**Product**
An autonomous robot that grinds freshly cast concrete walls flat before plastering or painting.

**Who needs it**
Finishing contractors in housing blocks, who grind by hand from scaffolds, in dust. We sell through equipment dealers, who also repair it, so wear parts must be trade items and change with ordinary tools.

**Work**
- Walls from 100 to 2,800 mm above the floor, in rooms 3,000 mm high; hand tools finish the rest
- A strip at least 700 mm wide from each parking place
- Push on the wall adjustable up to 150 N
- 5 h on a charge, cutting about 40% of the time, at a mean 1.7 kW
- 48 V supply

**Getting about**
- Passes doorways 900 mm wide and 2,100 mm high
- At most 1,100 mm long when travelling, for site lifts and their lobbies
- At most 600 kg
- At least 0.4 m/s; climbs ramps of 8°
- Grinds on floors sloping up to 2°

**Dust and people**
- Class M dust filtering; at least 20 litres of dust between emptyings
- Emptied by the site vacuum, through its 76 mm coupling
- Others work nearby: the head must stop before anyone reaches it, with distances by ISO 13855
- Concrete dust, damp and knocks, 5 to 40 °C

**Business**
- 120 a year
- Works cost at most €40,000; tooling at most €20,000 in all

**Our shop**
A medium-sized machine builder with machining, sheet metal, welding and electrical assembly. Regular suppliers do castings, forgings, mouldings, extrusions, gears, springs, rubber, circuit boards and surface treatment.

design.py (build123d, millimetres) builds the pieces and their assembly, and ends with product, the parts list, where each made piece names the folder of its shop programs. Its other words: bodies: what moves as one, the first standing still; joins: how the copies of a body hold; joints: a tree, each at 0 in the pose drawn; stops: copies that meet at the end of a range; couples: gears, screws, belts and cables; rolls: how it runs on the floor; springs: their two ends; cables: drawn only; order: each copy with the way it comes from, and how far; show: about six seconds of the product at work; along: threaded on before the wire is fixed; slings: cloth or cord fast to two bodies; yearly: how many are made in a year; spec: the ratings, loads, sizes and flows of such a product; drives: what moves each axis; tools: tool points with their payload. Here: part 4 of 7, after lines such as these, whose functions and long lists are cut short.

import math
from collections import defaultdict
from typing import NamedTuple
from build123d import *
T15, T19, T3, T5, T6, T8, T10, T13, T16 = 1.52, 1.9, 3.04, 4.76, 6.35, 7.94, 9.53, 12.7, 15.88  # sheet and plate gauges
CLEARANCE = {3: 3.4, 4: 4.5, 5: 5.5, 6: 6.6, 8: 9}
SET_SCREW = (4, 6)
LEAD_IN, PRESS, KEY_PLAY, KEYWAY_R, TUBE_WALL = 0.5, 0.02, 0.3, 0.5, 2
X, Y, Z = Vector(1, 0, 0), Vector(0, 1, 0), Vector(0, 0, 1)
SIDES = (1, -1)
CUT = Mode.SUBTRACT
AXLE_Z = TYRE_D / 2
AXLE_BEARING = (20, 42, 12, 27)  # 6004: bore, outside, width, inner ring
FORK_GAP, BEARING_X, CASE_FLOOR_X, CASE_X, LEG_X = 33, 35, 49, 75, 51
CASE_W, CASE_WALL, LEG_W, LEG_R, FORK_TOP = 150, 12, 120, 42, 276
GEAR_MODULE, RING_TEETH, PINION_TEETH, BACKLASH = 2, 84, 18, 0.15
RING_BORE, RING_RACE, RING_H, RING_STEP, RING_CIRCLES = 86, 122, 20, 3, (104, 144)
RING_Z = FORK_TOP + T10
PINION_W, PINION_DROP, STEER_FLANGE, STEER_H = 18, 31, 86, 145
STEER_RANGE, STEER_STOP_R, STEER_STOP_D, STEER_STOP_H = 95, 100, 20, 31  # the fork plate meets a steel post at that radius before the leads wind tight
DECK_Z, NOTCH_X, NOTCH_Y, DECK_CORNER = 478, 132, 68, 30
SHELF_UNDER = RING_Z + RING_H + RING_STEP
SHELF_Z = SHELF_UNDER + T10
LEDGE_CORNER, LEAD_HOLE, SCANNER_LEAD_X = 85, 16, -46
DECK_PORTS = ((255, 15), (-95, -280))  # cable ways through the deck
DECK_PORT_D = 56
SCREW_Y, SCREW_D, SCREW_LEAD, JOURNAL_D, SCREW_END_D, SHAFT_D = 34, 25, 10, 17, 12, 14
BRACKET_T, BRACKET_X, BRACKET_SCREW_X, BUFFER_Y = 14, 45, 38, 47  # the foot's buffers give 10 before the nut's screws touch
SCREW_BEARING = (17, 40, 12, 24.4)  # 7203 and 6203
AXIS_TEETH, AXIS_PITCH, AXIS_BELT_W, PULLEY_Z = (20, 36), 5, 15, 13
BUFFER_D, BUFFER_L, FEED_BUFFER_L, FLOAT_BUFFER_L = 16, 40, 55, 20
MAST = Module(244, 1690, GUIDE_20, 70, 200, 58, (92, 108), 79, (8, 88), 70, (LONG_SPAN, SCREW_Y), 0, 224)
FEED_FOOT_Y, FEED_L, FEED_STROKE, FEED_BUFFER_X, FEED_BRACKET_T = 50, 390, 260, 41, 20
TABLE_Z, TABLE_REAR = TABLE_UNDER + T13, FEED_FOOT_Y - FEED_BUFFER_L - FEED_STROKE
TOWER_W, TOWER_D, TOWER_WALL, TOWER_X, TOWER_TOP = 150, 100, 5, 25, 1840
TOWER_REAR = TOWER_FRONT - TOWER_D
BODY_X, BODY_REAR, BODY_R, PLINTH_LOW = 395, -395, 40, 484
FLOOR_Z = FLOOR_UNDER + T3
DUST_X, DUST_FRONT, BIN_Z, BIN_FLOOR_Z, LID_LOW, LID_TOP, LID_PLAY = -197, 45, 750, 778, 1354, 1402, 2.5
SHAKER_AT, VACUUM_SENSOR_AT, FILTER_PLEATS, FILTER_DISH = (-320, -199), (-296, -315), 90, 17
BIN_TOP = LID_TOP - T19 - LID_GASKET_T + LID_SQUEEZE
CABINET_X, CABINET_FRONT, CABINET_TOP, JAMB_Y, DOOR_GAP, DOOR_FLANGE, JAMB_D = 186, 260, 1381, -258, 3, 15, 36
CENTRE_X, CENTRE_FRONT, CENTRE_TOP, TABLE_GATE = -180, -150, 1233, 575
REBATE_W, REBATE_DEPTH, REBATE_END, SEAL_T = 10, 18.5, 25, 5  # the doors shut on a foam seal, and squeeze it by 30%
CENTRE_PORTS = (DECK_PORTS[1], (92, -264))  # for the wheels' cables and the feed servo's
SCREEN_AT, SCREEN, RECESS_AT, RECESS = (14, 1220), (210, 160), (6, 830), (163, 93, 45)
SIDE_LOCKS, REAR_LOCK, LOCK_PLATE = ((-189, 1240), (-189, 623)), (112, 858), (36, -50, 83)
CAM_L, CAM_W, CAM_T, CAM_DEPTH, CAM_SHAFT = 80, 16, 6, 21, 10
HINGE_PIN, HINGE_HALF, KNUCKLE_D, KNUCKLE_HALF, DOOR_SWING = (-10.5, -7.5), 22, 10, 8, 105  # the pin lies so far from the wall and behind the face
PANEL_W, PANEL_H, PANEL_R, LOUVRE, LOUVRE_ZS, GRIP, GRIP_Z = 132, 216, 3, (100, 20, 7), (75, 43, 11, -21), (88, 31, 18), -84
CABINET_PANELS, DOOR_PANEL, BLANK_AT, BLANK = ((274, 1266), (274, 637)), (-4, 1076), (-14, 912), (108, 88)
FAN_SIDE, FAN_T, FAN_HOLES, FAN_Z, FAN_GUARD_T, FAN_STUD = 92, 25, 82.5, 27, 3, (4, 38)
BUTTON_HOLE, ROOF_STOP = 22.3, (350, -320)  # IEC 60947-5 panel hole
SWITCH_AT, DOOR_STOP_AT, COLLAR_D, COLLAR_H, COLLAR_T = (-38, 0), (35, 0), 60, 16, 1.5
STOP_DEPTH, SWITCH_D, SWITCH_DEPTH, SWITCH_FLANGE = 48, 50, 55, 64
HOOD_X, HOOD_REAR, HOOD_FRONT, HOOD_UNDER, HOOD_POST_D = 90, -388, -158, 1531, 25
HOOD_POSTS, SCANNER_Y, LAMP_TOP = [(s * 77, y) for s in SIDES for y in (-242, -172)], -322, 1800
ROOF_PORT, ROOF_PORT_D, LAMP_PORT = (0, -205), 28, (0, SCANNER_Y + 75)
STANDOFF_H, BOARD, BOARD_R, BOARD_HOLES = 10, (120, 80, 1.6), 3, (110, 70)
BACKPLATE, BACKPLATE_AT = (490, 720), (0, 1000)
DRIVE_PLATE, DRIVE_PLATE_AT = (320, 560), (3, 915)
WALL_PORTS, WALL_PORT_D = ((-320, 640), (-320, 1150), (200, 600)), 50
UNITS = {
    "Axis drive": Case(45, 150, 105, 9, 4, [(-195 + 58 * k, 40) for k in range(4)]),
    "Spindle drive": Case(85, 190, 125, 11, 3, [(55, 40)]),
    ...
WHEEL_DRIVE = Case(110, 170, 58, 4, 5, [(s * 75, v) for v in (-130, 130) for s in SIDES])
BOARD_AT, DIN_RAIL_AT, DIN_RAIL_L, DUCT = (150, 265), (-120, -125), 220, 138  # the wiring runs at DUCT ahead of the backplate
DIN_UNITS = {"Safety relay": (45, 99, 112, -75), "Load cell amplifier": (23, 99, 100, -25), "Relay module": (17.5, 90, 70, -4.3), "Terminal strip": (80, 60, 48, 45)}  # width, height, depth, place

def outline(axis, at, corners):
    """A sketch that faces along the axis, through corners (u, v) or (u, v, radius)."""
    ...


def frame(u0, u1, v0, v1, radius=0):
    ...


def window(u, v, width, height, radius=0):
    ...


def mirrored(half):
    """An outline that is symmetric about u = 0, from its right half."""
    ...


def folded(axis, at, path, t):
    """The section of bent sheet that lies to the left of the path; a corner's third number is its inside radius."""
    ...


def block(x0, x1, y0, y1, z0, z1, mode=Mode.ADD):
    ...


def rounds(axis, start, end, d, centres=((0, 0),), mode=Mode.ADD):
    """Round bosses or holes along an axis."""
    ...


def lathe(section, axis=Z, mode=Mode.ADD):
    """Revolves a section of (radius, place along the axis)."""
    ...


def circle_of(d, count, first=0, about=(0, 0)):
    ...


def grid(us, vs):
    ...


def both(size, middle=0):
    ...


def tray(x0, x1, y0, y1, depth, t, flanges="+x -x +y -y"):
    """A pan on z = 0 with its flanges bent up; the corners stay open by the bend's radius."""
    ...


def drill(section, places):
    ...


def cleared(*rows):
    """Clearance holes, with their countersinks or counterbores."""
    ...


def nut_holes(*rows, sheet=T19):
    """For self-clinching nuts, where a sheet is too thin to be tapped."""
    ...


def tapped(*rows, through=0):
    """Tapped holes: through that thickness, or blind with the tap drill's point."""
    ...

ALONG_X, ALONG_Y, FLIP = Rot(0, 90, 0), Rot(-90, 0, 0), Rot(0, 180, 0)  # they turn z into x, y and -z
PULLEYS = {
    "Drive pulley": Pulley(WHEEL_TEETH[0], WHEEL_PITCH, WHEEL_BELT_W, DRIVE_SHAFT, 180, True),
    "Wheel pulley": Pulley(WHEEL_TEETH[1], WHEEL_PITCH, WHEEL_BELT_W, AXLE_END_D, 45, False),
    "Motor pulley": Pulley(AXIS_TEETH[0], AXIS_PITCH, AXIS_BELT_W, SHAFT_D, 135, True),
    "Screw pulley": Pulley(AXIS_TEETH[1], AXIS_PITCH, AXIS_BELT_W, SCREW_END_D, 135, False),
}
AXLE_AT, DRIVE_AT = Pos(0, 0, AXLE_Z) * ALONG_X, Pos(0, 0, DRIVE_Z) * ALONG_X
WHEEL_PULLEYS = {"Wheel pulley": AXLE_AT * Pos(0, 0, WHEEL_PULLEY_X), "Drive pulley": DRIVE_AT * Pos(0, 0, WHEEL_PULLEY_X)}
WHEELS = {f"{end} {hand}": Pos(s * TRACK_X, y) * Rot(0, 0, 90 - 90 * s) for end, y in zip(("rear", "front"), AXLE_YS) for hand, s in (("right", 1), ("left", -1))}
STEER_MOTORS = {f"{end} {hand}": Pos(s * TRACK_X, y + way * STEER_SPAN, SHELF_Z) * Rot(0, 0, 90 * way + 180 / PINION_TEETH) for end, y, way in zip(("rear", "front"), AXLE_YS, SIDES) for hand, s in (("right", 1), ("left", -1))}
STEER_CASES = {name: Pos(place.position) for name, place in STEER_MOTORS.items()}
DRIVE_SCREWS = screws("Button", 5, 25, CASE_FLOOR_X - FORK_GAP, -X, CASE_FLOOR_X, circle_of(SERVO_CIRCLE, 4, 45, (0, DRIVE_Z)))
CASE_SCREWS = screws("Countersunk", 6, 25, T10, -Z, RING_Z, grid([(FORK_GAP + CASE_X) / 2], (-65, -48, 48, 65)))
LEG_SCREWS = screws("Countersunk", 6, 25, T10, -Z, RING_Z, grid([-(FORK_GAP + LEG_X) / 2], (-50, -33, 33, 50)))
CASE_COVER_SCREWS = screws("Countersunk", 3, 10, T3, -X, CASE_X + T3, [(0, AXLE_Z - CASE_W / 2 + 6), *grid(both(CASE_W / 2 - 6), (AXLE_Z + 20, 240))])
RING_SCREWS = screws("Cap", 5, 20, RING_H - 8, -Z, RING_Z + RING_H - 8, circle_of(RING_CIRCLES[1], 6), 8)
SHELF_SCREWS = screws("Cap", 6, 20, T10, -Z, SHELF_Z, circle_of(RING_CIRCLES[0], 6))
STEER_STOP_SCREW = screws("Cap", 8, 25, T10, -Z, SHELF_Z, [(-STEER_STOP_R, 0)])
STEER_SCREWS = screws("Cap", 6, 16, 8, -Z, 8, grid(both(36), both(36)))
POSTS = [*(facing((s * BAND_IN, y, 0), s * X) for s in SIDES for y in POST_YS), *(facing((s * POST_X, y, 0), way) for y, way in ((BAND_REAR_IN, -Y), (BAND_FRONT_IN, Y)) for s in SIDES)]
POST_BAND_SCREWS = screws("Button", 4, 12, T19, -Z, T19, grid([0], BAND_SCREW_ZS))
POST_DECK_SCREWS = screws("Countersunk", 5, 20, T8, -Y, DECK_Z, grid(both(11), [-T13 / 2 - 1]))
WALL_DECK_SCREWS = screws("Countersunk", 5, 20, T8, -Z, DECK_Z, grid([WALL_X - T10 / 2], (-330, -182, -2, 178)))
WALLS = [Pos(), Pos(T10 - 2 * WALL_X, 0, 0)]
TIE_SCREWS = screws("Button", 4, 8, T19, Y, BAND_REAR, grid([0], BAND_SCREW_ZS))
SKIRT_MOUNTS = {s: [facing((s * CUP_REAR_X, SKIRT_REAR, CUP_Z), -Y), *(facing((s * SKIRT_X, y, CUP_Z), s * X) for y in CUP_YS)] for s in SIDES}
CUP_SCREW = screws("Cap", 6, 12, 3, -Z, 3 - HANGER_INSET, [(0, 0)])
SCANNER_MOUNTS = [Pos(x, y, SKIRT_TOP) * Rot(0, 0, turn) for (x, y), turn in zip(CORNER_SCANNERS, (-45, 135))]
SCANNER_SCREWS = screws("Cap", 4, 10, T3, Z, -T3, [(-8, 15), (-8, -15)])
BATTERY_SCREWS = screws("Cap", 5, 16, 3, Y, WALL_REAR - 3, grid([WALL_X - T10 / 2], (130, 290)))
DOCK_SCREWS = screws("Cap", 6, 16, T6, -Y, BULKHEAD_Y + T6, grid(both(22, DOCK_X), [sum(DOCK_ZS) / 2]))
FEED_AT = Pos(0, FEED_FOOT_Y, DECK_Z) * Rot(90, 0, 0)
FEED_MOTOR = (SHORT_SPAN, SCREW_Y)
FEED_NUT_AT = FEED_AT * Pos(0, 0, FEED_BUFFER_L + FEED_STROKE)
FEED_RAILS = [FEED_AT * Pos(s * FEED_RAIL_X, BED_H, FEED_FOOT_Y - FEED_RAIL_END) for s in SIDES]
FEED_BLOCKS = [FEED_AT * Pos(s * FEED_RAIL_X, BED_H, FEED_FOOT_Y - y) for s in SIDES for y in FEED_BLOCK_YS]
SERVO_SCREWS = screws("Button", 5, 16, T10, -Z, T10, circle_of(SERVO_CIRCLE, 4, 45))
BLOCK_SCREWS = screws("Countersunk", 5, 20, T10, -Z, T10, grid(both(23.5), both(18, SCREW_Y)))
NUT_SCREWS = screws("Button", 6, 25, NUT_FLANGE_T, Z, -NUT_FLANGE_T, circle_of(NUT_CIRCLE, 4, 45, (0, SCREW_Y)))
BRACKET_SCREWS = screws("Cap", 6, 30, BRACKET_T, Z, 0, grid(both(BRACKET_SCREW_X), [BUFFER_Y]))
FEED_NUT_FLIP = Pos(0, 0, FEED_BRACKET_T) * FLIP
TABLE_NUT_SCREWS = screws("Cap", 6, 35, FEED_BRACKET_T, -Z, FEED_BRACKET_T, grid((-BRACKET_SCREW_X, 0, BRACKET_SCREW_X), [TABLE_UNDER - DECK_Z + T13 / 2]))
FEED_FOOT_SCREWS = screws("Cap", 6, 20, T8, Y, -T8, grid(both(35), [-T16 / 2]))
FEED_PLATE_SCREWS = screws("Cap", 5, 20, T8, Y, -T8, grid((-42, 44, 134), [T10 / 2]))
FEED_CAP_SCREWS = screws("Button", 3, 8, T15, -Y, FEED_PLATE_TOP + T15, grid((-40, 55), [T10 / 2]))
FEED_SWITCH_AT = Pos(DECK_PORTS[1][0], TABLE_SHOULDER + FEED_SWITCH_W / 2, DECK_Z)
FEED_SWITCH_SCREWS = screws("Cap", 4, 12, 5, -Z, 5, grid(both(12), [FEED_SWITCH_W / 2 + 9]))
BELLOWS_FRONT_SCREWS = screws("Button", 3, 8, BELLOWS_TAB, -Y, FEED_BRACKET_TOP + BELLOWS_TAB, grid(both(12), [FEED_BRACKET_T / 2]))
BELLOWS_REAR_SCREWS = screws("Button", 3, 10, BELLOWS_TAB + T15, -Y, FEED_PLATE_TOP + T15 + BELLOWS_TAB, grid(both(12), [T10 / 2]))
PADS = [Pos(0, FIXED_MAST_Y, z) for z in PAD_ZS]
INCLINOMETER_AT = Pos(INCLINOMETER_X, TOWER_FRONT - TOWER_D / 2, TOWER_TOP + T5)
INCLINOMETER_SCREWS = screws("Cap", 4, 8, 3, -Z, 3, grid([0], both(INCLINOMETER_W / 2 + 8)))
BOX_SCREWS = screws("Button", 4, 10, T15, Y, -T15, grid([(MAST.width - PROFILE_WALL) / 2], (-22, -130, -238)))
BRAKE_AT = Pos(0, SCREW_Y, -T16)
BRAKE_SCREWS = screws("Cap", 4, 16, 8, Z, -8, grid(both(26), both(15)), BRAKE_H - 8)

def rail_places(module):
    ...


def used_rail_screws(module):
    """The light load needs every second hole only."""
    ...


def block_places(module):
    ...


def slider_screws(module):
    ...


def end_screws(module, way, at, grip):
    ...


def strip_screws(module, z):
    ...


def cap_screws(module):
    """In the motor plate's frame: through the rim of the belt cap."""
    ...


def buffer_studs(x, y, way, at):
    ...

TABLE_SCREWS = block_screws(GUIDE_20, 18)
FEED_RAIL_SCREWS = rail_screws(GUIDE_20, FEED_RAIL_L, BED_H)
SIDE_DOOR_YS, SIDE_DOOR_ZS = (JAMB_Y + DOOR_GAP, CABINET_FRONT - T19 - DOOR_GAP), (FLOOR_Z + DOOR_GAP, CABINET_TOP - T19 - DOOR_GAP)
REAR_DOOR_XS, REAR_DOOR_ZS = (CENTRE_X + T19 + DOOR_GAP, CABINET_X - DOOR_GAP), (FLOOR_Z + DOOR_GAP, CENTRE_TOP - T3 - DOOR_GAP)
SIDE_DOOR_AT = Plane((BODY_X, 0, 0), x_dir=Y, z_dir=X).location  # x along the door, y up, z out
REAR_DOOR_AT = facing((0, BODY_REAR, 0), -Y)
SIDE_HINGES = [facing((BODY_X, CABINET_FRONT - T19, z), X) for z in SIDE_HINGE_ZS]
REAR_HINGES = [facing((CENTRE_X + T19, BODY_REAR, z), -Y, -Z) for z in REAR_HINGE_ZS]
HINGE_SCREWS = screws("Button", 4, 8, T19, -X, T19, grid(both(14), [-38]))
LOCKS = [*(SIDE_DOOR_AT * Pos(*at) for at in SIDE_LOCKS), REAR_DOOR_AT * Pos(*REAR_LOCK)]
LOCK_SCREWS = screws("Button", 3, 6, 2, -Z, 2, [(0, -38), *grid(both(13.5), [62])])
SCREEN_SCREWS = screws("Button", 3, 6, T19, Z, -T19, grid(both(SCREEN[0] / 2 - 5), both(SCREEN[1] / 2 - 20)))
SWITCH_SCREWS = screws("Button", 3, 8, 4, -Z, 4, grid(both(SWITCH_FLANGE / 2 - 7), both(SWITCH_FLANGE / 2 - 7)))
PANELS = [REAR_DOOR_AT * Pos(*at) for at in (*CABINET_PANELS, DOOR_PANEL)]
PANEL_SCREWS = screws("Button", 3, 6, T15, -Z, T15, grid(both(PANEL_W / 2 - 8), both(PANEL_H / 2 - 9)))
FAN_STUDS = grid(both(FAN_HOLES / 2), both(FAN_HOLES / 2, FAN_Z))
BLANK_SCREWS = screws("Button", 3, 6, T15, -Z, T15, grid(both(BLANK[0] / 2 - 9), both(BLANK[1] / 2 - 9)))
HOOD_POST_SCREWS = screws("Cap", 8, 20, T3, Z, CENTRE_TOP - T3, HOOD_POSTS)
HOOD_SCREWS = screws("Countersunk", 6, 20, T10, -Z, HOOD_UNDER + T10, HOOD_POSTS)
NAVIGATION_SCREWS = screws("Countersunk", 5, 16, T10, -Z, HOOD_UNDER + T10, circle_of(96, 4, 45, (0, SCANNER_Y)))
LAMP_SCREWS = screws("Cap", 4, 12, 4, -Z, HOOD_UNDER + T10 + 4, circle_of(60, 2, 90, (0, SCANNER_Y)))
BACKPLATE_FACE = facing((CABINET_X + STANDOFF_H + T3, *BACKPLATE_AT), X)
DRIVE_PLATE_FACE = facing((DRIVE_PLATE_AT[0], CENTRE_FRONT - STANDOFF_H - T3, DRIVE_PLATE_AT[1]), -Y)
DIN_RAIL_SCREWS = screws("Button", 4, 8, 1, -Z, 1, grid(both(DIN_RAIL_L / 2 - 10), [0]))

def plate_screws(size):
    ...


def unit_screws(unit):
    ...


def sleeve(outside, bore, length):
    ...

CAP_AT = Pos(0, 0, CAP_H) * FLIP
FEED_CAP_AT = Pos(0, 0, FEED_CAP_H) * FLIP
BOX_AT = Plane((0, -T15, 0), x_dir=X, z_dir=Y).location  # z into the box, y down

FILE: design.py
def vent_holes(*panels):
    """Behind a louvre panel: the fan's opening and studs, and the way for the grip pocket."""
    for place in panels:
        drill([(0, 0), (FAN_SIDE / 2 - 3, 0), (FAN_SIDE / 2 - 3, -T19), (0, -T19)], [place * Pos(0, FAN_Z)])
        extrude(outline(Z, 0, window(0, GRIP_Z, GRIP[0] + 8, GRIP[1] + 8, 2)).moved(place), -T19, mode=CUT)
        drill([(0, 0), (FAN_STUD[0] / 2, 0), (FAN_STUD[0] / 2, -T19), (0, -T19)], [place * Pos(*at) for at in FAN_STUDS])
        nut_holes(PANEL_SCREWS.on(place))


def cam_slot(lock, wall):
    """A lock's cam swings down into it, behind the rebate."""
    extrude(outline(X, wall - T19, frame(-CAM_W / 2 - 3, 46, -CAM_DEPTH - CAM_T - 2.5, 0.2 - CAM_DEPTH, 2)).moved(lock), 2 * T19, mode=CUT)


def make_cabinet_corner():
    with BuildPart() as wall:
        extrude(folded(Z, FLOOR_Z, [(CABINET_X, BODY_REAR), (BODY_X, BODY_REAR, BODY_R - T19), (BODY_X, JAMB_Y), (BODY_X - JAMB_D, JAMB_Y)], T19), CABINET_TOP - T19 - FLOOR_Z)
        vent_holes(*PANELS[:2])
        for lock in LOCKS[:2]:
            cam_slot(lock, JAMB_Y - SIDE_LOCKS[0][0])
    return wall.part


def standoff_holes(row):
    drill([(0, 0), (3.55, 0), (3.55, -T3 - STANDOFF_H), (0, -T3 - STANDOFF_H)], row.places)


def make_cabinet_wall():
    with BuildPart() as wall:
        extrude(folded(Z, FLOOR_Z, [(BODY_X, CABINET_FRONT), (CABINET_X, CABINET_FRONT), (CABINET_X, BODY_REAR + T19)], T19), CABINET_TOP - T19 - FLOOR_Z)
        rounds(X, CABINET_X, CABINET_X + T19, WALL_PORT_D, WALL_PORTS, CUT)
        cam_slot(LOCKS[2], CABINET_X - REAR_LOCK[0])
        standoff_holes(plate_screws(BACKPLATE).on(BACKPLATE_FACE))
        cleared(HINGE_SCREWS.on(*SIDE_HINGES))
    return wall.part


def make_cabinet_roof():
    with BuildPart() as roof:
        extrude(outline(Z, CABINET_TOP - T19, [(CABINET_X, BODY_REAR), (BODY_X, BODY_REAR, BODY_R), (BODY_X, CABINET_FRONT), (CABINET_X, CABINET_FRONT, 2 * T19)]), T19)
        rounds(Z, CABINET_TOP - T19, CABINET_TOP, BUTTON_HOLE, [ROOF_STOP], CUT)
    return roof.part


def make_centre_wall():
    with BuildPart() as wall:
        extrude(folded(Z, FLOOR_Z, [(CABINET_X, CENTRE_FRONT), (CENTRE_X, CENTRE_FRONT), (CENTRE_X, BODY_REAR)], T19), CENTRE_TOP - T3 - FLOOR_Z)
        block(CENTRE_X, CABINET_X, CENTRE_FRONT - 3 * T19, CENTRE_FRONT, FLOOR_Z, TABLE_GATE, CUT)
        rounds(X, CENTRE_X, CENTRE_X + T19, WALL_PORT_D, WALL_PORTS[:1], CUT)
        standoff_holes(plate_screws(DRIVE_PLATE).on(DRIVE_PLATE_FACE))
        cleared(HINGE_SCREWS.on(*REAR_HINGES))
    return wall.part


def make_centre_roof():
    with BuildPart() as roof:
        extrude(outline(Z, CENTRE_TOP - T3, [(CENTRE_X, BODY_REAR), (CABINET_X, BODY_REAR), (CABINET_X, CENTRE_FRONT), (CENTRE_X, CENTRE_FRONT, 2 * T19)]), T3)
        rounds(Z, CENTRE_TOP - T3, CENTRE_TOP, ROOF_PORT_D, [ROOF_PORT], CUT)
        cleared(HOOD_POST_SCREWS)
    return roof.part


def make_centre_floor():
    """It parts the wheel drives' bay from the feed axis, and reaches the door between its flanges."""
    left, front, hinge, lock, lip = CENTRE_X + T19, CENTRE_FRONT - T19, BODY_REAR + REBATE_DEPTH + 4, BODY_REAR + REBATE_DEPTH, BODY_REAR + T19 + DOOR_GAP
    with BuildPart() as floor:
        extrude(outline(Z, TABLE_GATE, [(left, hinge), (left + REBATE_END, hinge), (left + REBATE_END, lip, 2), (CABINET_X - REBATE_W - 2, lip, 2), (CABINET_X - REBATE_W - 2, lock), (CABINET_X, lock), (CABINET_X, front), (left, front, 2 * T19)]), T3)
        rounds(Z, TABLE_GATE, TABLE_GATE + T3, DECK_PORT_D, CENTRE_PORTS, CUT)
    return floor.part


def side_rebate(inset, depth):
    """In the door's frame: along floor, jamb and roof. The fans' air leaves by the gap at the hinges."""
    jamb, end, low, high, w = JAMB_Y + inset, CABINET_FRONT - T19 - REBATE_END, FLOOR_Z + inset, CABINET_TOP - T19 - inset, REBATE_W - 2 * inset
    extrude(outline(Z, -REBATE_DEPTH, [(jamb, low), (end, low), (end, low + w), (jamb + w, low + w, 3), (jamb + w, high - w, 3), (end, high - w), (end, high), (jamb, high)]), depth)


def rear_rebate(inset, depth):
    """In the door's frame: from the floor along the cabinet's wall and the roof."""
    jamb, end, low, high, w = CABINET_X - inset, CENTRE_X + T19 + REBATE_END, TABLE_GATE + T3 + inset, CENTRE_TOP - T3 - inset, REBATE_W - 2 * inset
    extrude(outline(Z, -REBATE_DEPTH, [(jamb, low), (jamb, high), (end, high), (end, high - w), (jamb - w, high - w, 3), (jamb - w, low)]), depth)


def make_side_rebate():
    with BuildPart() as rebate:
        side_rebate(0, -T19)
    return rebate.part


def make_rear_rebate():
    with BuildPart() as rebate:
        rear_rebate(0, -T19)
    return rebate.part


def make_side_seal():
    with BuildPart() as seal:
        side_rebate(1, SEAL_T)
    return seal.part


def make_rear_seal():
    with BuildPart() as seal:
        rear_rebate(1, SEAL_T)
    return seal.part


def door(xs, zs, locks, hinges):
    """In the door's frame: its face on z = 0, its flanges behind."""
    extrude(folded(Y, zs[0] + 2 * T19 + 0.5, [(xs[1], -DOOR_FLANGE), (xs[1], 0), (xs[0], 0), (xs[0], -DOOR_FLANGE)], T19), zs[1] - zs[0] - 4 * T19 - 1)
    extrude(folded(X, xs[0] + 2 * T19 + 0.5, [(zs[1], -DOOR_FLANGE), (zs[1], 0), (zs[0], 0), (zs[0], -DOOR_FLANGE)], T19), xs[1] - xs[0] - 4 * T19 - 1)
    for x, z in locks:  # the cam passes upright through the slot
        extrude(outline(Z, 0, frame(x - CAM_W / 2 - 0.5, x + CAM_W / 2 + 0.5, z, z + CAM_L + 1, 1)), -T19, mode=CUT)
        rounds(Z, -T19, 0, 19.2, [(x, z)], CUT)
        nut_holes(LOCK_SCREWS.on(Pos(x, z)))
    for place in hinges:  # the flange swings round the wall leaf
        extrude(outline(Z, -2 * T19 - 0.7, window(-DOOR_GAP - T19 / 2, 0, 2 * T19, 2 * KNUCKLE_HALF + 3)).moved(place), -DOOR_FLANGE, mode=CUT)


def make_side_door():
    with BuildPart() as leaf:
        door(SIDE_DOOR_YS, SIDE_DOOR_ZS, SIDE_LOCKS, [SIDE_DOOR_AT.inverse() * place for place in SIDE_HINGES])
        extrude(outline(Z, 0, window(*SCREEN_AT, SCREEN[0] - 20, SCREEN[1] - 20, 1)), -T19, mode=CUT)
        extrude(outline(Z, 0, window(*RECESS_AT, RECESS[0] - 2 * T19, RECESS[1] - 2 * T19, 2)), -T19, mode=CUT)
        cleared(SCREEN_SCREWS.on(Pos(*SCREEN_AT)))
    return leaf.part


def make_rear_door():
    with BuildPart() as leaf:
        door(REAR_DOOR_XS, REAR_DOOR_ZS, [REAR_LOCK], [REAR_DOOR_AT.inverse() * place for place in REAR_HINGES])
        vent_holes(Pos(*DOOR_PANEL))
        extrude(outline(Z, 0, window(*BLANK_AT, BLANK[0] - 34, BLANK[1] - 30, 4)), -T19, mode=CUT)
        nut_holes(BLANK_SCREWS.on(Pos(*BLANK_AT)))
    return leaf.part


def make_control_recess():
    with BuildPart() as recess:
        tray(-RECESS[0] / 2, RECESS[0] / 2, -RECESS[1] / 2, RECESS[1] / 2, RECESS[2], T19)
        rounds(Z, 0, T19, BUTTON_HOLE, [DOOR_STOP_AT], CUT)
        rounds(Z, 0, T19, SWITCH_D + 1, [SWITCH_AT], CUT)
        nut_holes(SWITCH_SCREWS.on(Pos(*SWITCH_AT, T19)))
    return recess.part


def make_blank_plate():
    with BuildPart() as plate:
        extrude(outline(Z, 0, window(0, 0, *BLANK, 8)), T15)
        cleared(BLANK_SCREWS)
    return plate.part


def make_louvre_panel():
    length, width, rise = LOUVRE
    with BuildPart() as panel:
        extrude(outline(Z, 0, window(0, 0, PANEL_W, PANEL_H, PANEL_R)), T15)
        for y in LOUVRE_ZS:
            for base, mode in ((T15, Mode.ADD), (0, CUT)):
                mouth = [(-length / 2, y - width / 2, base), (length / 2, y - width / 2, base), (length / 2 - rise, y - width / 2, base + rise), (rise - length / 2, y - width / 2, base + rise)]
                heel = [(-length / 2, y + width / 2, base), (length / 2, y + width / 2, base)]
                sides = [mouth, [mouth[0], mouth[1], heel[1], heel[0]], [mouth[3], mouth[2], heel[1], heel[0]], [mouth[0], mouth[3], heel[0]], [mouth[1], mouth[2], heel[1]]]
                add(Solid(Shell([Face(Wire.make_polygon(side)) for side in sides])).fix(), mode=mode)
        extrude(outline(Z, 0, window(0, GRIP_Z, GRIP[0] - 2 * T15, GRIP[1] - 2 * T15)), T15, mode=CUT)
        cleared(PANEL_SCREWS)
    return panel.part


def make_grip_pocket():
    with BuildPart() as pocket:
        tray(-GRIP[0] / 2, GRIP[0] / 2, -GRIP[1] / 2, GRIP[1] / 2, GRIP[2], T15)
    return pocket.part


def make_hinge_wall_leaf():
    """The wall lies on x = 0, and the door's face on z = 0."""
    (x, z), r = HINGE_PIN, KNUCKLE_D / 2
    with BuildPart() as leaf:
        block(-6, 0, -HINGE_HALF, HINGE_HALF, -48, -21)
        extrude(outline(Y, -KNUCKLE_HALF, [(x - r, z), (x - r, -28, 4), (0, -28), (0, -21), (x, -21, 2), (x, z)]), 2 * KNUCKLE_HALF)
        rounds(Y, -KNUCKLE_HALF, KNUCKLE_HALF, KNUCKLE_D, [HINGE_PIN])
        rounds(Y, -HINGE_HALF, HINGE_HALF, r, [HINGE_PIN])
        tapped(HINGE_SCREWS, through=6)
    return leaf.part


def make_hinge_door_leaf():
    with BuildPart() as leaf:
        block(-50, HINGE_PIN[0], -HINGE_HALF, HINGE_HALF, -T19 - 3, -T19)
        rounds(Y, -HINGE_HALF, HINGE_HALF, KNUCKLE_D, [HINGE_PIN])
        block(HINGE_PIN[0] - 6, 0, -KNUCKLE_HALF - 0.1, KNUCKLE_HALF + 0.1, -DOOR_FLANGE, 0, CUT)
        rounds(Y, -HINGE_HALF, HINGE_HALF, KNUCKLE_D / 2 + 0.06, [HINGE_PIN], CUT)
    return leaf.part


def make_door_lock():
    """A flush handle lock."""
    width, low, high = LOCK_PLATE
    with BuildPart() as lock:
        extrude(outline(Z, 0, frame(-width / 2, width / 2, low, high, 12)), 5)
        extrude(outline(Z, LOCK_SCREWS.grip, frame(1.3 - width / 2, width / 2 - 1.3, low + 5, high - 5, 8)), 3, mode=CUT)
        extrude(outline(Z, LOCK_SCREWS.grip, frame(-7, 7, -30, high - 10, 6)), 5.5)
        rounds(Z, 0.1 - CAM_DEPTH, 0, 19)
        rounds(Z, -CAM_DEPTH, -2.9, CAM_SHAFT + 0.06, mode=CUT)
        cleared(LOCK_SCREWS)
    return lock.part


def make_lock_cam():
    with BuildPart() as cam:
        extrude(outline(Z, -CAM_DEPTH, [(-CAM_W / 2, -CAM_W / 2, CAM_W / 2), (CAM_L, -CAM_W / 2, 4), (CAM_L, CAM_W / 2, 4), (-CAM_W / 2, CAM_W / 2, CAM_W / 2)]), -CAM_T)
        for s in SIDES:  # bevels draw the door onto its seal
            extrude(outline(X, CAM_W, [(s * CAM_W / 2, -CAM_DEPTH), (s * 3, -CAM_DEPTH), (s * CAM_W / 2, -CAM_DEPTH - 3)]), CAM_L, mode=CUT)
        extrude(outline(Y, -CAM_W / 2, [(CAM_L, -CAM_DEPTH), (CAM_L - 5, -CAM_DEPTH), (CAM_L, -CAM_DEPTH - 3)]), CAM_W, mode=CUT)
        rounds(Z, -CAM_DEPTH, -3, CAM_SHAFT)
    return cam.part


def make_touch_screen():
    with BuildPart() as screen:
        extrude(outline(Z, 0, window(0, 0, *SCREEN, 5)), 9)
        extrude(outline(Z, 8, window(0, 0, SCREEN[0] - 24, SCREEN[1] - 24)), 1, mode=CUT)
        extrude(outline(Z, 0, window(0, 0, SCREEN[0] - 22, SCREEN[1] - 22, 2)), -38)
        tapped(SCREEN_SCREWS, through=7)
    return screen.part


BARREL = [{"male": True, "d": 22, "pitch": 1.5, "from": [0, 0, 0], "to": [0, 0, -14]}]


def make_stop_button():
    """Its contacts lie in the barrel."""
    with BuildPart() as button:
        lathe([(0, -STOP_DEPTH), (10, -STOP_DEPTH), (10, -14), (11, -14), (11, 0), (15, 0), (15, 9), (9, 9), (9, 18), (20, 20), (20, 27, 3), (0, 31)])
    return button.part


def make_stop_collar():
    with BuildPart() as collar:
        rounds(Z, 0, COLLAR_H, COLLAR_D)
        rounds(Z, COLLAR_T, COLLAR_H, COLLAR_D - 2 * COLLAR_T, mode=CUT)
        rounds(Z, 0, COLLAR_T, BUTTON_HOLE, mode=CUT)
    return collar.part


def make_main_switch():
    with BuildPart() as switch:
        extrude(outline(Z, 0, window(0, 0, SWITCH_FLANGE, SWITCH_FLANGE, 7)), SWITCH_SCREWS.grip)
        lathe([(0, -SWITCH_DEPTH), (SWITCH_D / 2, -SWITCH_DEPTH), (SWITCH_D / 2, 7), (18, 11), (0, 11)])
        extrude(outline(Z, 11, window(0, 0, 10, 46, 4)), 17)
        cleared(SWITCH_SCREWS)
    return switch.part


def make_filter_shaker():
    """A solenoid on the lid; its plunger rests on the filter's cap."""
    tip = BIN_TOP - FILTER_DISH - LID_TOP
    with BuildPart() as shaker:
        lathe([(0, tip), (5, tip), (5, -14), (11, -14), (11, 0), (26, 0), (26, 30, 4), (0, 30)])
        rounds(X, 0, 38, 12, [(0, 14)])  # plug
    return shaker.part


def make_vacuum_sensor():
    with BuildPart() as sensor:
        lathe([(0, -14), (11, -14), (11, 0), (15, 0), (15, 22, 2), (0, 22)])
        rounds(X, 0, 27, 12, [(0, 14)])  # plug
    return sensor.part


def make_ring_nut():
    """It screws onto a 22 mm barrel behind the panel."""
    with BuildPart() as nut:
        extrude(outline(Z, 0, circle_of(34, 8, 22.5)), -8)
        rounds(Z, -8, 0, 22, mode=CUT)
    return nut.part


def grommet(hole, sheet):
    """The sheet's face lies on z = 0."""
    r, lip = hole / 2, 2.5
    with BuildPart() as ring:
        lathe([(r - lip, lip, 1), (r + lip, lip, 1), (r + lip, 0), (r, 0), (r, -sheet), (r + 1, -sheet), (r - 0.5, -sheet - lip), (r - lip, -sheet - lip, 1)])
    return ring.part


def make_wall_grommet():
    return grommet(WALL_PORT_D, T19)


def make_ledge_grommet():
    return grommet(LEAD_HOLE, T3)


def make_deck_grommet():
    return grommet(DECK_PORT_D, T8)


def make_floor_grommet():
    return grommet(DECK_PORT_D, T3)


def make_roof_grommet():
    return grommet(ROOF_PORT_D, T3)


def make_hood_grommet():
    return grommet(LEAD_HOLE, T10)


def fan_frame(face, depth):
    extrude(outline(Z, face, window(0, FAN_Z, FAN_SIDE, FAN_SIDE, 3)), -depth)
    rounds(Z, face - depth, face, FAN_SIDE - 4, [(0, FAN_Z)], CUT)
    rounds(Z, face - depth, face, CLEARANCE[FAN_STUD[0]], FAN_STUDS, CUT)


def make_fan():
    with BuildPart() as fan:
        fan_frame(-T19, FAN_T)
        rounds(Z, 2 - T19 - FAN_T, -T19 - 3, 36, [(0, FAN_Z)])
        with Locations(*(Pos(0, FAN_Z) * Rot(0, 0, 72 * k) * Pos(30, 0, -T19 - 13) * Rot(35, 0, 0) for k in range(5))):
            Box(29, 24, 1.5)
    return fan.part


def make_fan_guard():
    """The fans blow in through its filter mat, so that air leaves by the gaps at the doors' hinges. The mat isn't drawn"""
    face = -T19 - FAN_T
    with BuildPart() as guard:
        fan_frame(face, FAN_GUARD_T)
        for k in range(-4, 5):
            half = math.sqrt((FAN_SIDE / 2 - 0.5) ** 2 - (9 * k) ** 2)
            block(9 * k - 1, 9 * k + 1, FAN_Z - half, FAN_Z + half, face - FAN_GUARD_T, face)
    return guard.part


def make_hood_post():
    r, at = HOOD_POST_D / 2, Pos(*HOOD_POSTS[0])
    with BuildPart() as post:
        lathe([(0, CENTRE_TOP), (r - LEAD_IN, CENTRE_TOP), (r, CENTRE_TOP + LEAD_IN), (r, HOOD_UNDER - LEAD_IN), (r - LEAD_IN, HOOD_UNDER), (0, HOOD_UNDER)])
        tapped(*(row.only(0).seen_from(at) for row in (HOOD_POST_SCREWS, HOOD_SCREWS)))
    return post.part


def make_scanner_hood():
    with BuildPart() as hood:
        extrude(outline(Z, HOOD_UNDER, frame(-HOOD_X - 2, HOOD_X + 2, HOOD_REAR, HOOD_FRONT + 1, 4)), T10)
        rounds(Z, HOOD_UNDER, HOOD_UNDER + T10, LEAD_HOLE, [LAMP_PORT], CUT)  # for the lamp's lead
        cleared(HOOD_SCREWS, NAVIGATION_SCREWS)
        tapped(LAMP_SCREWS, through=T10)
    return hood.part


def make_navigation_scanner():
    """It hangs upside down."""
    at = Pos(0, SCANNER_Y, HOOD_UNDER)
    with BuildPart() as scanner:
        lathe([(0, 0), (60, 0), (62, -22, 4), (57, -26), (57, -50, 8), (43, -62), (0, -62)])
        rounds(Y, 0, 74, 16, grid(both(14), [-32]))  # plugs
        tapped(NAVIGATION_SCREWS.seen_from(at))
    return scanner.part


def make_scanner_window():
    with BuildPart() as head:
        lathe([(0, -62), (42, -62), (42, -122), (44, -122), (44, -131, 4), (0, -131)])
    return head.part


LAMP_H = LAMP_TOP - HOOD_UNDER - T10


def make_lamp_base():
    with BuildPart() as base:
        rounds(Z, 0, LAMP_SCREWS.grip, 72)
        rounds(Z, 0, 30, 26)
        rounds(Y, -15, 15, 40, [(0, 44)])  # folding knuckle
        rounds(Y, -18, 18, 12, [(0, 44)])
        lathe([(0, 50), (11, 50), (11, 104), (19, 108), (25, 140, 30), (25, LAMP_H - 90), (0, LAMP_H - 90)])
        cleared(LAMP_SCREWS.seen_from(Pos(0, SCANNER_Y, HOOD_UNDER + T10)))
    return base.part


def make_lamp_lens():
    with BuildPart() as lens:
        lathe([(0, LAMP_H - 90), (25, LAMP_H - 90), (25, LAMP_H, 5), (0, LAMP_H)])
    return lens.part


# ---------------------------------------------------------------- electrical equipment
def backplate(size, *rows):
    extrude(outline(Z, 0, window(0, 0, *size, 5)), -T3)
    cleared(plate_screws(size))
    nut_holes(*rows, sheet=T3)


def unit_rows(unit):
    return unit_screws(unit).on(*(Pos(*at) for at in unit.places))


BACKPLATE_ROWS = [*map(unit_rows, UNITS.values()), DIN_RAIL_SCREWS.on(Pos(*DIN_RAIL_AT))]


def make_backplate():
    with BuildPart() as plate:
        backplate(BACKPLATE, *BACKPLATE_ROWS)
        rounds(Z, -T3, 0, 4.2, grid(both(BOARD_HOLES[0] / 2, BOARD_AT[0]), both(BOARD_HOLES[1] / 2, BOARD_AT[1])), CUT)
    return plate.part


def make_drive_plate():
    with BuildPart() as plate:
        backplate(DRIVE_PLATE, unit_rows(WHEEL_DRIVE))
    return plate.part


def flanged_unit(unit):
    """A cased unit with a fixing ear above and below, and its sockets on the front."""
    width, height, depth, fins, plugs, _ = unit
    with BuildPart() as case:
        extrude(outline(Z, 0, window(0, 0, width, height, 2)), depth - 8)
        extrude(outline(Z, 0, window(0, 0, min(width, 40) - 6, height + 32, 3)), 3)
        for k in range(fins):
            block(-width / 2, 8 - width / 2, -height / 2, height / 2, 8 + 9 * k, 13 + 9 * k, CUT)
        for k in range(plugs):
            extrude(outline(Z, depth - 8, window(0, height * ((k + 0.5) / plugs - 0.5), min(width - 10, 36), 0.5 * height / plugs, 1)), 8)
        cleared(unit_screws(unit))
    return case.part


def make_axis_drive():
    return flanged_unit(UNITS["Axis drive"])


def make_spindle_drive():
    return flanged_unit(UNITS["Spindle drive"])


def make_wheel_drive():
    return flanged_unit(WHEEL_DRIVE)


def make_converter():
    return flanged_unit(UNITS["Converter"])


def make_computer():
    return flanged_unit(UNITS["Computer"])


def make_router():
    return flanged_unit(UNITS["Router"])


def make_main_fuse():
    return flanged_unit(UNITS["Main fuse"])


def make_contactor():
    return flanged_unit(UNITS["Contactor"])


def make_precharge_resistor():
    return flanged_unit(UNITS["Precharge resistor"])


def make_precharge_relay():
    return flanged_unit(UNITS["Precharge relay"])


def make_braking_resistor():
    return flanged_unit(UNITS["Braking resistor"])


def make_fuse_block():
    return flanged_unit(UNITS["Fuse block"])


def make_control_fuse():
    return flanged_unit(UNITS["Control fuse"])


def make_safety_controller():
    return flanged_unit(UNITS["Safety controller"])


def make_bus_bar():
    return flanged_unit(UNITS["Bus bar"])


def make_din_rail():
    """EN 60715, 35 x 7.5."""
    with BuildPart() as rail_35:
        extrude(outline(X, -DIN_RAIL_L / 2, [(-13.5, 0), (13.5, 0), (13.5, 6.5), (17.5, 6.5), (17.5, 7.5), (12.5, 7.5), (12.5, 1), (-12.5, 1), (-12.5, 7.5), (-17.5, 7.5), (-17.5, 6.5), (-13.5, 6.5)]), DIN_RAIL_L)
        cleared(DIN_RAIL_SCREWS)
    return rail_35.part


def din_unit(name):
    width, height, depth, _ = DIN_UNITS[name]
    with BuildPart() as case:
        extrude(outline(X, -width / 2, mirrored([(16, 7.5), (17.6, 7.5), (17.6, 6.45), (16.9, 6.45), (17.9, 4), (height / 2, 4), (height / 2, 0.7 * depth), (0.3 * height, 0.7 * depth), (0.3 * height, depth)])), width)
    return case.part


def make_safety_relay():
    return din_unit("Safety relay")


def make_load_cell_amplifier():
    return din_unit("Load cell amplifier")


def make_relay_module():
    return din_unit("Relay module")


def make_terminal_strip():
    return din_unit("Terminal strip")


def make_plate_standoff():
    return sleeve(7.1, 5, STANDOFF_H)


def make_board_standoff():
    return sleeve(4.2, 3, STANDOFF_H)


def make_io_board():
    with BuildPart() as board:
        extrude(outline(Z, 0, window(0, 0, *BOARD[:2], BOARD_R)), BOARD[2])
        rounds(Z, 0, BOARD[2], 3.2, grid(both(BOARD_HOLES[0] / 2), both(BOARD_HOLES[1] / 2)), CUT)
    return board.part


# ================================================================ where each copy goes, in the order of assembly
PLACES, BODIES, JOINS, SCREW_KINDS = defaultdict(list), defaultdict(list, chassis=[]), [], {}
JOINTS, STOPS, COUPLES, DRIVES, SPRINGS = [], [], [], [], []


def triple(v):
    return [round(c, 4) + 0 for c in v]


def out_of(place):
    return (place * Pos(Z)).position - place.position


def join(how, ones, others):
    """Pairs the two lists; a list of one serves all of the other."""
    count = max(len(ones), len(others))
    JOINS.extend([a, b, how] for a, b in zip(ones * (count // len(ones)), others * (count // len(others))))


class Bench:
    """A sub-assembly. Places and ways are given in its own frame; each call gives the names of the new copies."""

    def __init__(self, name, body, at=Pos()):
        self.name, self.body, self.at, self.steps = name, body, at, []

    def point(self, *p):
        return triple((self.at * Pos(*p)).position)

    def way(self, v):
        return triple((self.at * Pos(v)).position - self.at.position)

    def copies(self, piece, places, body=None):
        names = [f"{piece}-{len(PLACES[piece]) + k + 1}" for k in range(len(places))]
        PLACES[piece] += [self.at * p for p in places]
        BODIES[body or self.body] += names
        return names

    def step(self, names, way, travel, then=(), **more):
        """The way and travel lead from the place outward, and then the further moves."""
        if then:
            more["path"] = [self.way(move) for move in (way * travel, *then)]
        elif way is not None:
            more |= {"from": self.way(way), "travel": travel}
        self.steps.append({"put": names, **more})
        return names

    def put(self, piece, way=None, travel=60, places=(Pos(),), body=None, **more):
        return self.step(self.copies(piece, places, body), way, travel, **more)

    def put_out(self, piece, places, travel=60, body=None, then=()):
        """Each copy comes along its own z."""
        ways = defaultdict(list)
        for name, place in zip(names := self.copies(piece, places, body), places):
            ways[tuple(triple(out_of(place)))].append(name)
        for way, alike in ways.items():
            self.step(alike, Vector(way), travel, then)
        return names

    def unit(self, way, travel, *parts, **more):
        """The parts of one bought unit, each as (piece, place, body)."""
        return self.step([self.copies(piece, [place], body)[0] for piece, place, body in parts], way, travel, **more)

    def screw(self, *rows, body=None, then=()):
        for row in rows:
            piece = f"{row.kind} screw M{row.d}x{row.length} with thread lock"
            SCREW_KINDS[piece] = row[:3]
            self.put_out(piece, row.places, row.length + 2, body, then)

    def pulley(self, piece, place, body):
        names = self.put_out(piece, [place], 40, body)
        self.put_out("Set screw", [place * PULLEYS[piece].radial(PULLEYS[piece].shaft / 2 + SET_SCREW[1])], 75, body)  # with thread lock
        return names

    def sheet(self, piece, rows, way=None, travel=60, place=Pos(), t=T19, fans=(), **more):
        """A sheet piece that comes with nuts for those rows of screws, and studs for its fans, pressed in."""
        bench = Bench(f"{piece.lower()} with its nuts", self.body, self.at)
        name = bench.put(piece, places=[place])
        for d in sorted({row.d for row in rows}):
            join("press", bench.put_out(f"Clinch nut M{d}", [p * Pos(0, 0, -row.grip - t) * FLIP for row in rows if row.d == d for p in row.places], 12), name)
        if fans:
            join("press", bench.put("Fan stud", out_of(fans[0]), FAN_STUD[1] + 2, [fan * Pos(*at) * FLIP for fan in fans for at in FAN_STUDS]), name)
        self.take(bench, way, travel, **more)
        return name

    def fans(self, places, then=()):
        inward = -out_of(places[0])
        for piece in ("Fan", "Fan guard"):
            self.put(piece, inward, FAN_STUD[1], places, then=then)
        self.put("Fan nut", inward, 12, [fan * Pos(*at, -T19 - FAN_T - FAN_GUARD_T) * FLIP for fan in places for at in FAN_STUDS], then=then)

    def take(self, group, way=None, travel=60, then=(), **more):
        self.steps.append({"group": group.name, "steps": group.steps})
        self.step(["@" + group.name], way, travel, then, **more)

    def joint(self, name, kind, on, at, axis, **more):
        JOINTS.append({"name": name, "type": kind, "on": on, "moves": more.pop("moves", name), "at": self.point(*at), "axis": self.way(axis), **more})


robot = Bench("robot", "chassis")

# ---------------------------------------------------------------- 1. the chassis weldment (MIG, stitched); the deck's seats are milled and tapped after welding
weldment = Bench("chassis weldment", "chassis")
floor = weldment.put("Battery floor")
bulkhead = weldment.put("Bulkhead", Z)

walls = [weldment.put("Chassis wall", s * X, places=[place])[0] for s, place in zip(SIDES, WALLS)]
tie = weldment.put("Rear tie", Z, 100)
latch_bar = weldment.put("Latch bar", Z, 100)
shelves = [weldment.put("Wheel shelf", s * X, places=[place])[0] for s, place in zip(SIDES, (Pos(), Pos(0, 0, SHELF_UNDER + SHELF_Z) * FLIP))]
posts = weldment.put("Deck post", Z, 170, POSTS)
hangers = weldment.put("Skirt hanger", -Z, 200, SKIRT_MOUNTS[1] + SKIRT_MOUNTS[-1])
join("weld", floor, bulkhead)
for cross_member in (floor, bulkhead, tie, latch_bar, shelves):
    join("weld", walls, cross_member)
join("weld", posts, [shelves[place.position.X < 0] for place in POSTS])
join("weld", hangers, [shelves[0]] * 3 + [shelves[1]] * 3)
robot.take(weldment)
robot.put("Battery dock", Z, 160)
robot.screw(DOCK_SCREWS)

# ---------------------------------------------------------------- 2. wheel modules
ROLLING = []
for corner, place in WHEELS.items():
    fork, wheel, rotor, pinion_body = (f"{corner} {part}" for part in ("fork", "wheel", "drive shaft", "pinion"))
    running = Bench(f"{corner} wheel and axle", wheel, place)
    axle = running.put("Axle", places=[AXLE_AT])
    join("press", running.put("Hub key", -Z, 20, [AXLE_AT]), axle)
    rim = Bench(f"{corner} hub and tyre", wheel, place)
    hub = rim.put("Hub", places=[AXLE_AT])
    tyre = rim.put("Tyre", X, 70, [Pos(0, 0, AXLE_Z)])
    join("glue", tyre, hub)
    running.take(rim, -X, 90)
    running.put("Axle spacer", -X, 40, [AXLE_AT * Pos(0, 0, -BEARING_X)])
    cheeks, cases = [], []
    for s, piece in ((1, "Gear case"), (-1, "Fork leg")):
        cheek = Bench(f"{corner} {piece.lower()}", fork, place)
        housing = cheek.put(piece)
        seat = AXLE_AT * Pos(0, 0, s * (BEARING_X + AXLE_BEARING[2] / 2) - AXLE_BEARING[2] / 2)
        outer, inner = cheek.unit(-s * X, 20, ("Axle bearing outer", seat, fork), ("Axle bearing inner", seat, wheel))
        join("press", [outer, inner], housing + axle)
        cheeks.append(cheek)
        cases += housing * (s > 0)
    module = Bench(f"{corner} module", fork, place)
    module.take(running)
    module.take(cheeks[0], X, 60)
    motor, shaft = module.unit(-X, 120, ("Wheel motor", Pos(), fork), ("Wheel motor shaft", DRIVE_AT, rotor))
    module.screw(DRIVE_SCREWS)
    module.take(cheeks[1], -X, 40)
    join("glue", module.put("Pulley key", -Z, 6, [AXLE_AT], wheel, then=[X * 30]), axle)  # bedded in retaining compound, as the drive reverses
    large, small = (module.pulley(piece, at, turning) for (piece, at), turning in zip(WHEEL_PULLEYS.items(), (wheel, rotor)))
    band_name = module.put("Wheel belt", places=[WHEEL_PULLEYS["Wheel pulley"] * Rot(0, 0, 180)], in_place="wound")
    join("press", module.put_out("Case plug", [WHEEL_PULLEYS["Wheel pulley"] * PULLEYS["Wheel pulley"].radial(CASE_W / 2)], 20), cases)
    module.put("Case cover", X, 20)
    module.screw(CASE_COVER_SCREWS)
    module.put("Fork plate", Z, 200)
    module.screw(CASE_SCREWS, LEG_SCREWS)
    ring, race = module.unit(Z, 200, ("Slewing gear", Pos(), fork), ("Slewing race", Pos(), "chassis"))
    module.screw(RING_SCREWS)
    robot.put("Steering stop", -Z, 40, [place * Pos(-STEER_STOP_R, 0)])
    robot.screw(STEER_STOP_SCREW.on(place))
    robot.take(module, -Z, 460)
    robot.screw(SHELF_SCREWS.on(place))
    steering = Bench(f"{corner} steering drive", "chassis")
    downward = STEER_MOTORS[corner] * Rot(180, 0, 0)
    steer_motor, steer_shaft = steering.unit(None, 0, ("Steering motor", STEER_CASES[corner] * Rot(0, 0, 90 + 90 * math.copysign(1, place.position.X)), "chassis"), ("Steering motor shaft", downward, pinion_body))
    pinion = steering.put("Steering pinion", -Z, 30, [downward * Pos(0, 0, PINION_DROP - PINION_W)], pinion_body)
    join("glue", pinion, [steer_shaft])
    robot.take(steering, Z, 200)
    robot.screw(STEER_SCREWS.on(STEER_CASES[corner]))
    hub_at = (place * Pos(0, 0, AXLE_Z)).position
    module.joint(f"{corner} steer", "hinge", "chassis", (0, 0, RING_Z + RING_H / 2), Z, moves=fork, range=[-STEER_RANGE, STEER_RANGE])
    robot.joint(wheel, "hinge", fork, hub_at, -X)
    robot.joint(rotor, "hinge", fork, (place * DRIVE_AT * Pos(0, 0, 20)).position, -X)
    robot.joint(pinion_body, "hinge", "chassis", STEER_MOTORS[corner].position, Z)
    COUPLES.append({"follows": pinion_body, "drive": f"{corner} steer", "ratio": -RING_TEETH / PINION_TEETH, "between": [pinion[0], ring]})
    COUPLES.append({"follows": rotor, "drive": wheel, "between": small + large, "belt": band_name[0]})
    DRIVES.append({"joint": f"{corner} steer", "by": [steer_motor, steer_shaft], "rated": 80, "peak": 200, "speed": 60})
    DRIVES.append({"joint": wheel, "by": [motor, shaft], "rated": 34, "peak": 65, "speed": 290, "brake": True})  # the belt sets the peak
    ROLLING.append([wheel, tyre[0]])


# ---------------------------------------------------------------- the drive that all four linear axes share
def screw_group(at, axis, size, bracket, bodies, nut_at, length):
    """Ball screw with its nut, nut bracket, bearings and locknut."""
    fixed, moving = bodies
    bench, turning, end = Bench(f"{axis} ball screw", fixed, at), f"{axis} screw", Pos(0, SCREW_Y, length)
    screw, nut = bench.unit(None, 0, (f"{size} ball screw", Pos(0, SCREW_Y), turning), (f"{size} ball nut", nut_at, moving))
    carrier = bench.put(bracket, out_of(nut_at), length + 60, [nut_at], moving)
    bench.screw(NUT_SCREWS.on(nut_at), body=moving)
    housing = bench.put("Bearing block", Z, 80, [Pos(0, 0, length)])
    for k in (2, 1):
        seat = end * Pos(0, 0, -k * SCREW_BEARING[2])
        join("press", bench.unit(Z, 70, ("Thrust bearing outer", seat, fixed), ("Thrust bearing inner", seat, turning)), housing + [screw])
    bench.put("Locknut", Z, 40, [end], turning)
    seat = Pos(0, SCREW_Y, -SCREW_BEARING[2])
    join("press", bench.unit(-Z, 40, ("Foot bearing outer", seat, fixed), ("Foot bearing inner", seat, turning))[1:], [screw])
    return bench, screw, nut, carrier


def end_plate(at, name, piece, body, place, studs, buffer_piece="Buffer"):
    bench = Bench(name, body, at * place)
    plate = bench.put(piece)
    return bench, plate, bench.put_out(buffer_piece, studs.places, 20)


def belt_drive(bench, axis, bodies, screw, nut, length, motor, size, travel, force, speed):
    """The folded-back servo, its belt, and the joints of the axis."""
    fixed, turning, rotor = bodies[0], f"{axis} screw", f"{axis} rotor"
    plate, span, turn = Pos(0, 0, length), math.dist(motor, (0, SCREW_Y)), math.degrees(math.atan2(motor[1] - SCREW_Y, motor[0]))
    plugs = Rot(0, 0, {"feed": 90, "cross": 180}.get(axis, 0))
    case, shaft = bench.unit(-Z, 60, (f"{size} servo", plate * Pos(*motor) * plugs, fixed), (f"{size} servo shaft", plate * Pos(*motor), rotor))
    bench.screw(SERVO_SCREWS.on(plate * Pos(*motor)))
    large = bench.pulley("Screw pulley", plate * Pos(0, SCREW_Y, PULLEY_Z), turning)
    small = bench.pulley("Motor pulley", plate * Pos(*motor, PULLEY_Z), rotor)
    loop = bench.put("Long belt" if span > 100 else "Short belt", places=[plate * Pos(0, SCREW_Y, PULLEY_Z) * Rot(0, 0, turn)], in_place="wound")
    along = Z if axis in ("lift", "carriage") else -Z
    bench.joint(axis, "slide", fixed, (0, SCREW_Y, length / 2), along, moves=bodies[1], **travel)
    bench.joint(turning, "hinge", fixed, (0, SCREW_Y, length - SCREW_BEARING[2]), along)
    bench.joint(rotor, "hinge", fixed, (*motor, length - 20), along)
    COUPLES.append({"follows": turning, "drive": axis, "ratio": -360 / SCREW_LEAD, "between": [screw, nut], "unit": True})
    COUPLES.append({"follows": rotor, "drive": turning, "between": small + large, "belt": loop[0]})
    DRIVES.append({"joint": axis, "by": [case, shaft], "rated": force, "peak": 2.5 * force, "speed": speed, "brake": size != "Slide"})


def linear_module(axis, channel, module, at, bodies, slider_z, force, speed, **more):
    fixed, moving = bodies
    size, rider = ("Mast", "Rail block") if module is MAST else ("Beam", "Beam rail block")
    bench, length, slide = Bench(f"{axis} module", fixed, at), module.length, Pos(0, 0, slider_z)
    bench.put(channel)
    bench.put(f"{size} rail", Y, 70, rail_places(module))
    bench.screw(used_rail_screws(module).on(*rail_places(module)))
    for k in (0, 1):
        bench.put(rider, -Z, length, [slide * p for p in block_places(module)[k::2]], moving)
    nut_at = slide * Pos(0, 0, -module.slider / 2 - BRACKET_T)
    group, screw, nut, _ = screw_group(at, axis, size, "Nut bracket", bodies, nut_at, length)
    bench.take(group, Y, 70)
    table = bench.put(f"{size} slider", Y, 60, [slide], moving)
    bench.screw(slider_screws(module).on(slide), BRACKET_SCREWS.on(nut_at), body=moving)
    group, _, low = end_plate(at, f"{axis} foot", f"{size} foot", fixed, Pos(), buffer_studs(module.buffer_x, BUFFER_Y, -Z, 0))
    bench.take(group, -Z, 60)
    top = Pos(0, 0, length)
    group, _, high = end_plate(at, f"{axis} motor plate", f"{size} motor plate", fixed, top, buffer_studs(module.buffer_x, BUFFER_Y, Z, 0))
    bench.take(group, Z, 90)
    bench.screw(end_screws(module, Z, -T16, T16), end_screws(module, -Z, length + T10, T10), BLOCK_SCREWS.on(top))
    bench.put(f"{size} strip", Y, 30)
    bench.screw(strip_screws(module, -T16 / 2), strip_screws(module, length + T10 / 2))
    room = (slider_z - module.slider / 2 - BUFFER_L, length - BUFFER_L - module.slider / 2 - slider_z)
    ends = [-room[0], room[1]] if module is MAST else [-room[1], room[0]]
    belt_drive(bench, axis, bodies, screw, nut, length, module.motor, "Lift" if module is MAST else "Slide", {"range": ends, **more}, force, speed)
    STOPS.extend({"joint": axis, "at": end, "between": [table[0], pads[0]]} for end, pads in zip(ends, (low, high) if module is MAST else (high, low)))
    bench.put(f"{size} cap", Z, 60, [top * CAP_AT])
    bench.screw(*(row.on(top) for row in cap_screws(module)))
    if module is MAST:
        box = Bench(f"{axis} motor box", fixed, at * top * BOX_AT)
        join("weld", box.put("Motor box"), box.put("Motor box lid", Z))
        bench.take(box, X, 180)
        bench.screw(BOX_SCREWS.on(top))
        join("glue", bench.unit(-Z, 30, ("Screw brake", BRAKE_AT * Rot(0, 0, 180 * (axis == "carriage")), fixed), ("Screw brake hub", BRAKE_AT, f"{axis} screw"))[1:], [screw])
        bench.screw(BRAKE_SCREWS.on(BRAKE_AT))
    return bench


# ---------------------------------------------------------------- 3. band, and the deck with the feed axis
for piece in ("Left band", "Right band", "Rear band"):
    robot.put(piece, Z, 100)
robot.screw(POST_BAND_SCREWS.on(*POSTS), TIE_SCREWS)
deck = Bench("deck", "chassis")
deck_plate = deck.put("Deck")
join("snap", deck.put("Deck grommet", Z, 20, [Pos(*at, DECK_Z) for at in DECK_PORTS]), deck_plate)
feed = Bench("feed drive", "chassis", FEED_AT)
feed_nut_at = Pos(0, 0, FEED_BUFFER_L + FEED_STROKE) * FEED_NUT_FLIP
group, feed_screw, feed_nut, feed_bracket = screw_group(FEED_AT, "feed", "Feed", "Feed nut bracket", ("chassis", "table"), feed_nut_at, FEED_L)
feed.take(group)
group, _, front_buffers = end_plate(FEED_AT, "feed foot", "Feed foot", "chassis", Pos(), buffer_studs(FEED_BUFFER_X, SCREW_Y, -Z, 0), "Feed buffer")
feed.take(group, -Z, 80)
group, _, rear_buffers = end_plate(FEED_AT, "feed motor plate", "Feed motor plate", "chassis", Pos(0, 0, FEED_L), buffer_studs(FEED_BUFFER_X, SCREW_Y, Z, 0), "Feed buffer")
feed.take(group, Z, 100)
feed.screw(BLOCK_SCREWS.on(Pos(0, 0, FEED_L)))
belt_drive(feed, "feed", ("chassis", "table"), feed_screw, feed_nut, FEED_L, FEED_MOTOR, "Feed", {"range": [0, FEED_STROKE]}, 1000, 50)
STOPS += [{"joint": "feed", "at": at, "between": [feed_bracket[0], pads[0]]} for at, pads in ((0, rear_buffers), (FEED_STROKE, front_buffers))]
feed.put("Feed cap", Z, 60, [Pos(0, 0, FEED_L) * FEED_CAP_AT])
feed.screw(FEED_CAP_SCREWS.on(Pos(0, 0, FEED_L)))
deck.take(feed, Z, 100)
deck.screw(FEED_FOOT_SCREWS.on(FEED_AT), FEED_PLATE_SCREWS.on(FEED_AT * Pos(0, 0, FEED_L)))
robot.take(deck, Z, 60)
robot.screw(POST_DECK_SCREWS.on(*POSTS), WALL_DECK_SCREWS.on(*WALLS))
robot.put("Rail bed", Z, 80, FEED_RAILS)
robot.put("Feed rail", Z, 60, FEED_RAILS)
robot.screw(FEED_RAIL_SCREWS.on(*FEED_RAILS))
robot.put("Feed switch", Z, 80, [FEED_SWITCH_AT])
robot.screw(FEED_SWITCH_SCREWS.on(FEED_SWITCH_AT))
for k in (0, 1):
    robot.put("Rail block", Y, 560, FEED_BLOCKS[k::2], "table")

tower = Bench("tower weldment", "table")  # table and pads are faced and drilled after welding
table = tower.put("Feed table")
tube = tower.put("Tower", Z)
gussets = tower.put("Tower gusset", -Y, 120, [Pos(x, TOWER_REAR, TABLE_Z) for x in both(TOWER_W / 2 - 20, TOWER_X)])
join("weld", tube, table + gussets + tower.put("Tower cap", Z) + tower.put("Tower pad", Y, 30, PADS) + tower.put("Chain post", -Y))
join("weld", gussets, table)
join("weld", tube, tower.put("Cable bracket", X, 30, [Pos(TOWER_X + TOWER_W / 2, 44, 1060) * ALONG_Y, Pos(TOWER_X + TOWER_W / 2, -5, 1165)]))
robot.take(tower, Z, 60)
robot.screw(TABLE_SCREWS.on(*FEED_BLOCKS), TABLE_NUT_SCREWS.on(FEED_NUT_AT), body="table")
robot.put("Inclinometer", Z, 40, [INCLINOMETER_AT], "table")
robot.screw(INCLINOMETER_SCREWS.on(INCLINOMETER_AT), body="table")
robot.put("Feed bellows", Z, 100, [FEED_AT])
robot.screw(BELLOWS_REAR_SCREWS.on(FEED_AT * Pos(0, 0, FEED_L)))
robot.screw(BELLOWS_FRONT_SCREWS.on(FEED_NUT_AT), body="table")

# ---------------------------------------------------------------- 4. skirts and battery
for s, hand in ((1, "Right"), (-1, "Left")):
    skirt = Bench(f"{hand.lower()} skirt", "chassis")
    wall = skirt.put(f"{hand} skirt")
    cups = [skirt.put("Screw cup", -out_of(place), 30, [place])[0] for place in SKIRT_MOUNTS[s]]
    shelf = skirt.put(f"{hand} ledge", Z)
    join("weld", wall, cups + shelf)
    join("snap", skirt.put("Ledge grommet", Z, 20, [SCANNER_MOUNTS[s < 0] * Pos(SCANNER_LEAD_X, 0)]), shelf)
    join("glue", wall, skirt.put(f"{hand} safety edge", Z, 260))
    skirt.unit(Z, 60, *((piece, SCANNER_MOUNTS[s < 0], None) for piece in ("Corner scanner", "Corner scanner window")))
    skirt.screw(SCANNER_SCREWS.on(SCANNER_MOUNTS[s < 0]))
    robot.take(skirt, s * X, 280)
    robot.screw(CUP_SCREW.on(*SKIRT_MOUNTS[s]))
robot.put("Battery", -Y, 460)
robot.screw(BATTERY_SCREWS.on(*WALLS))
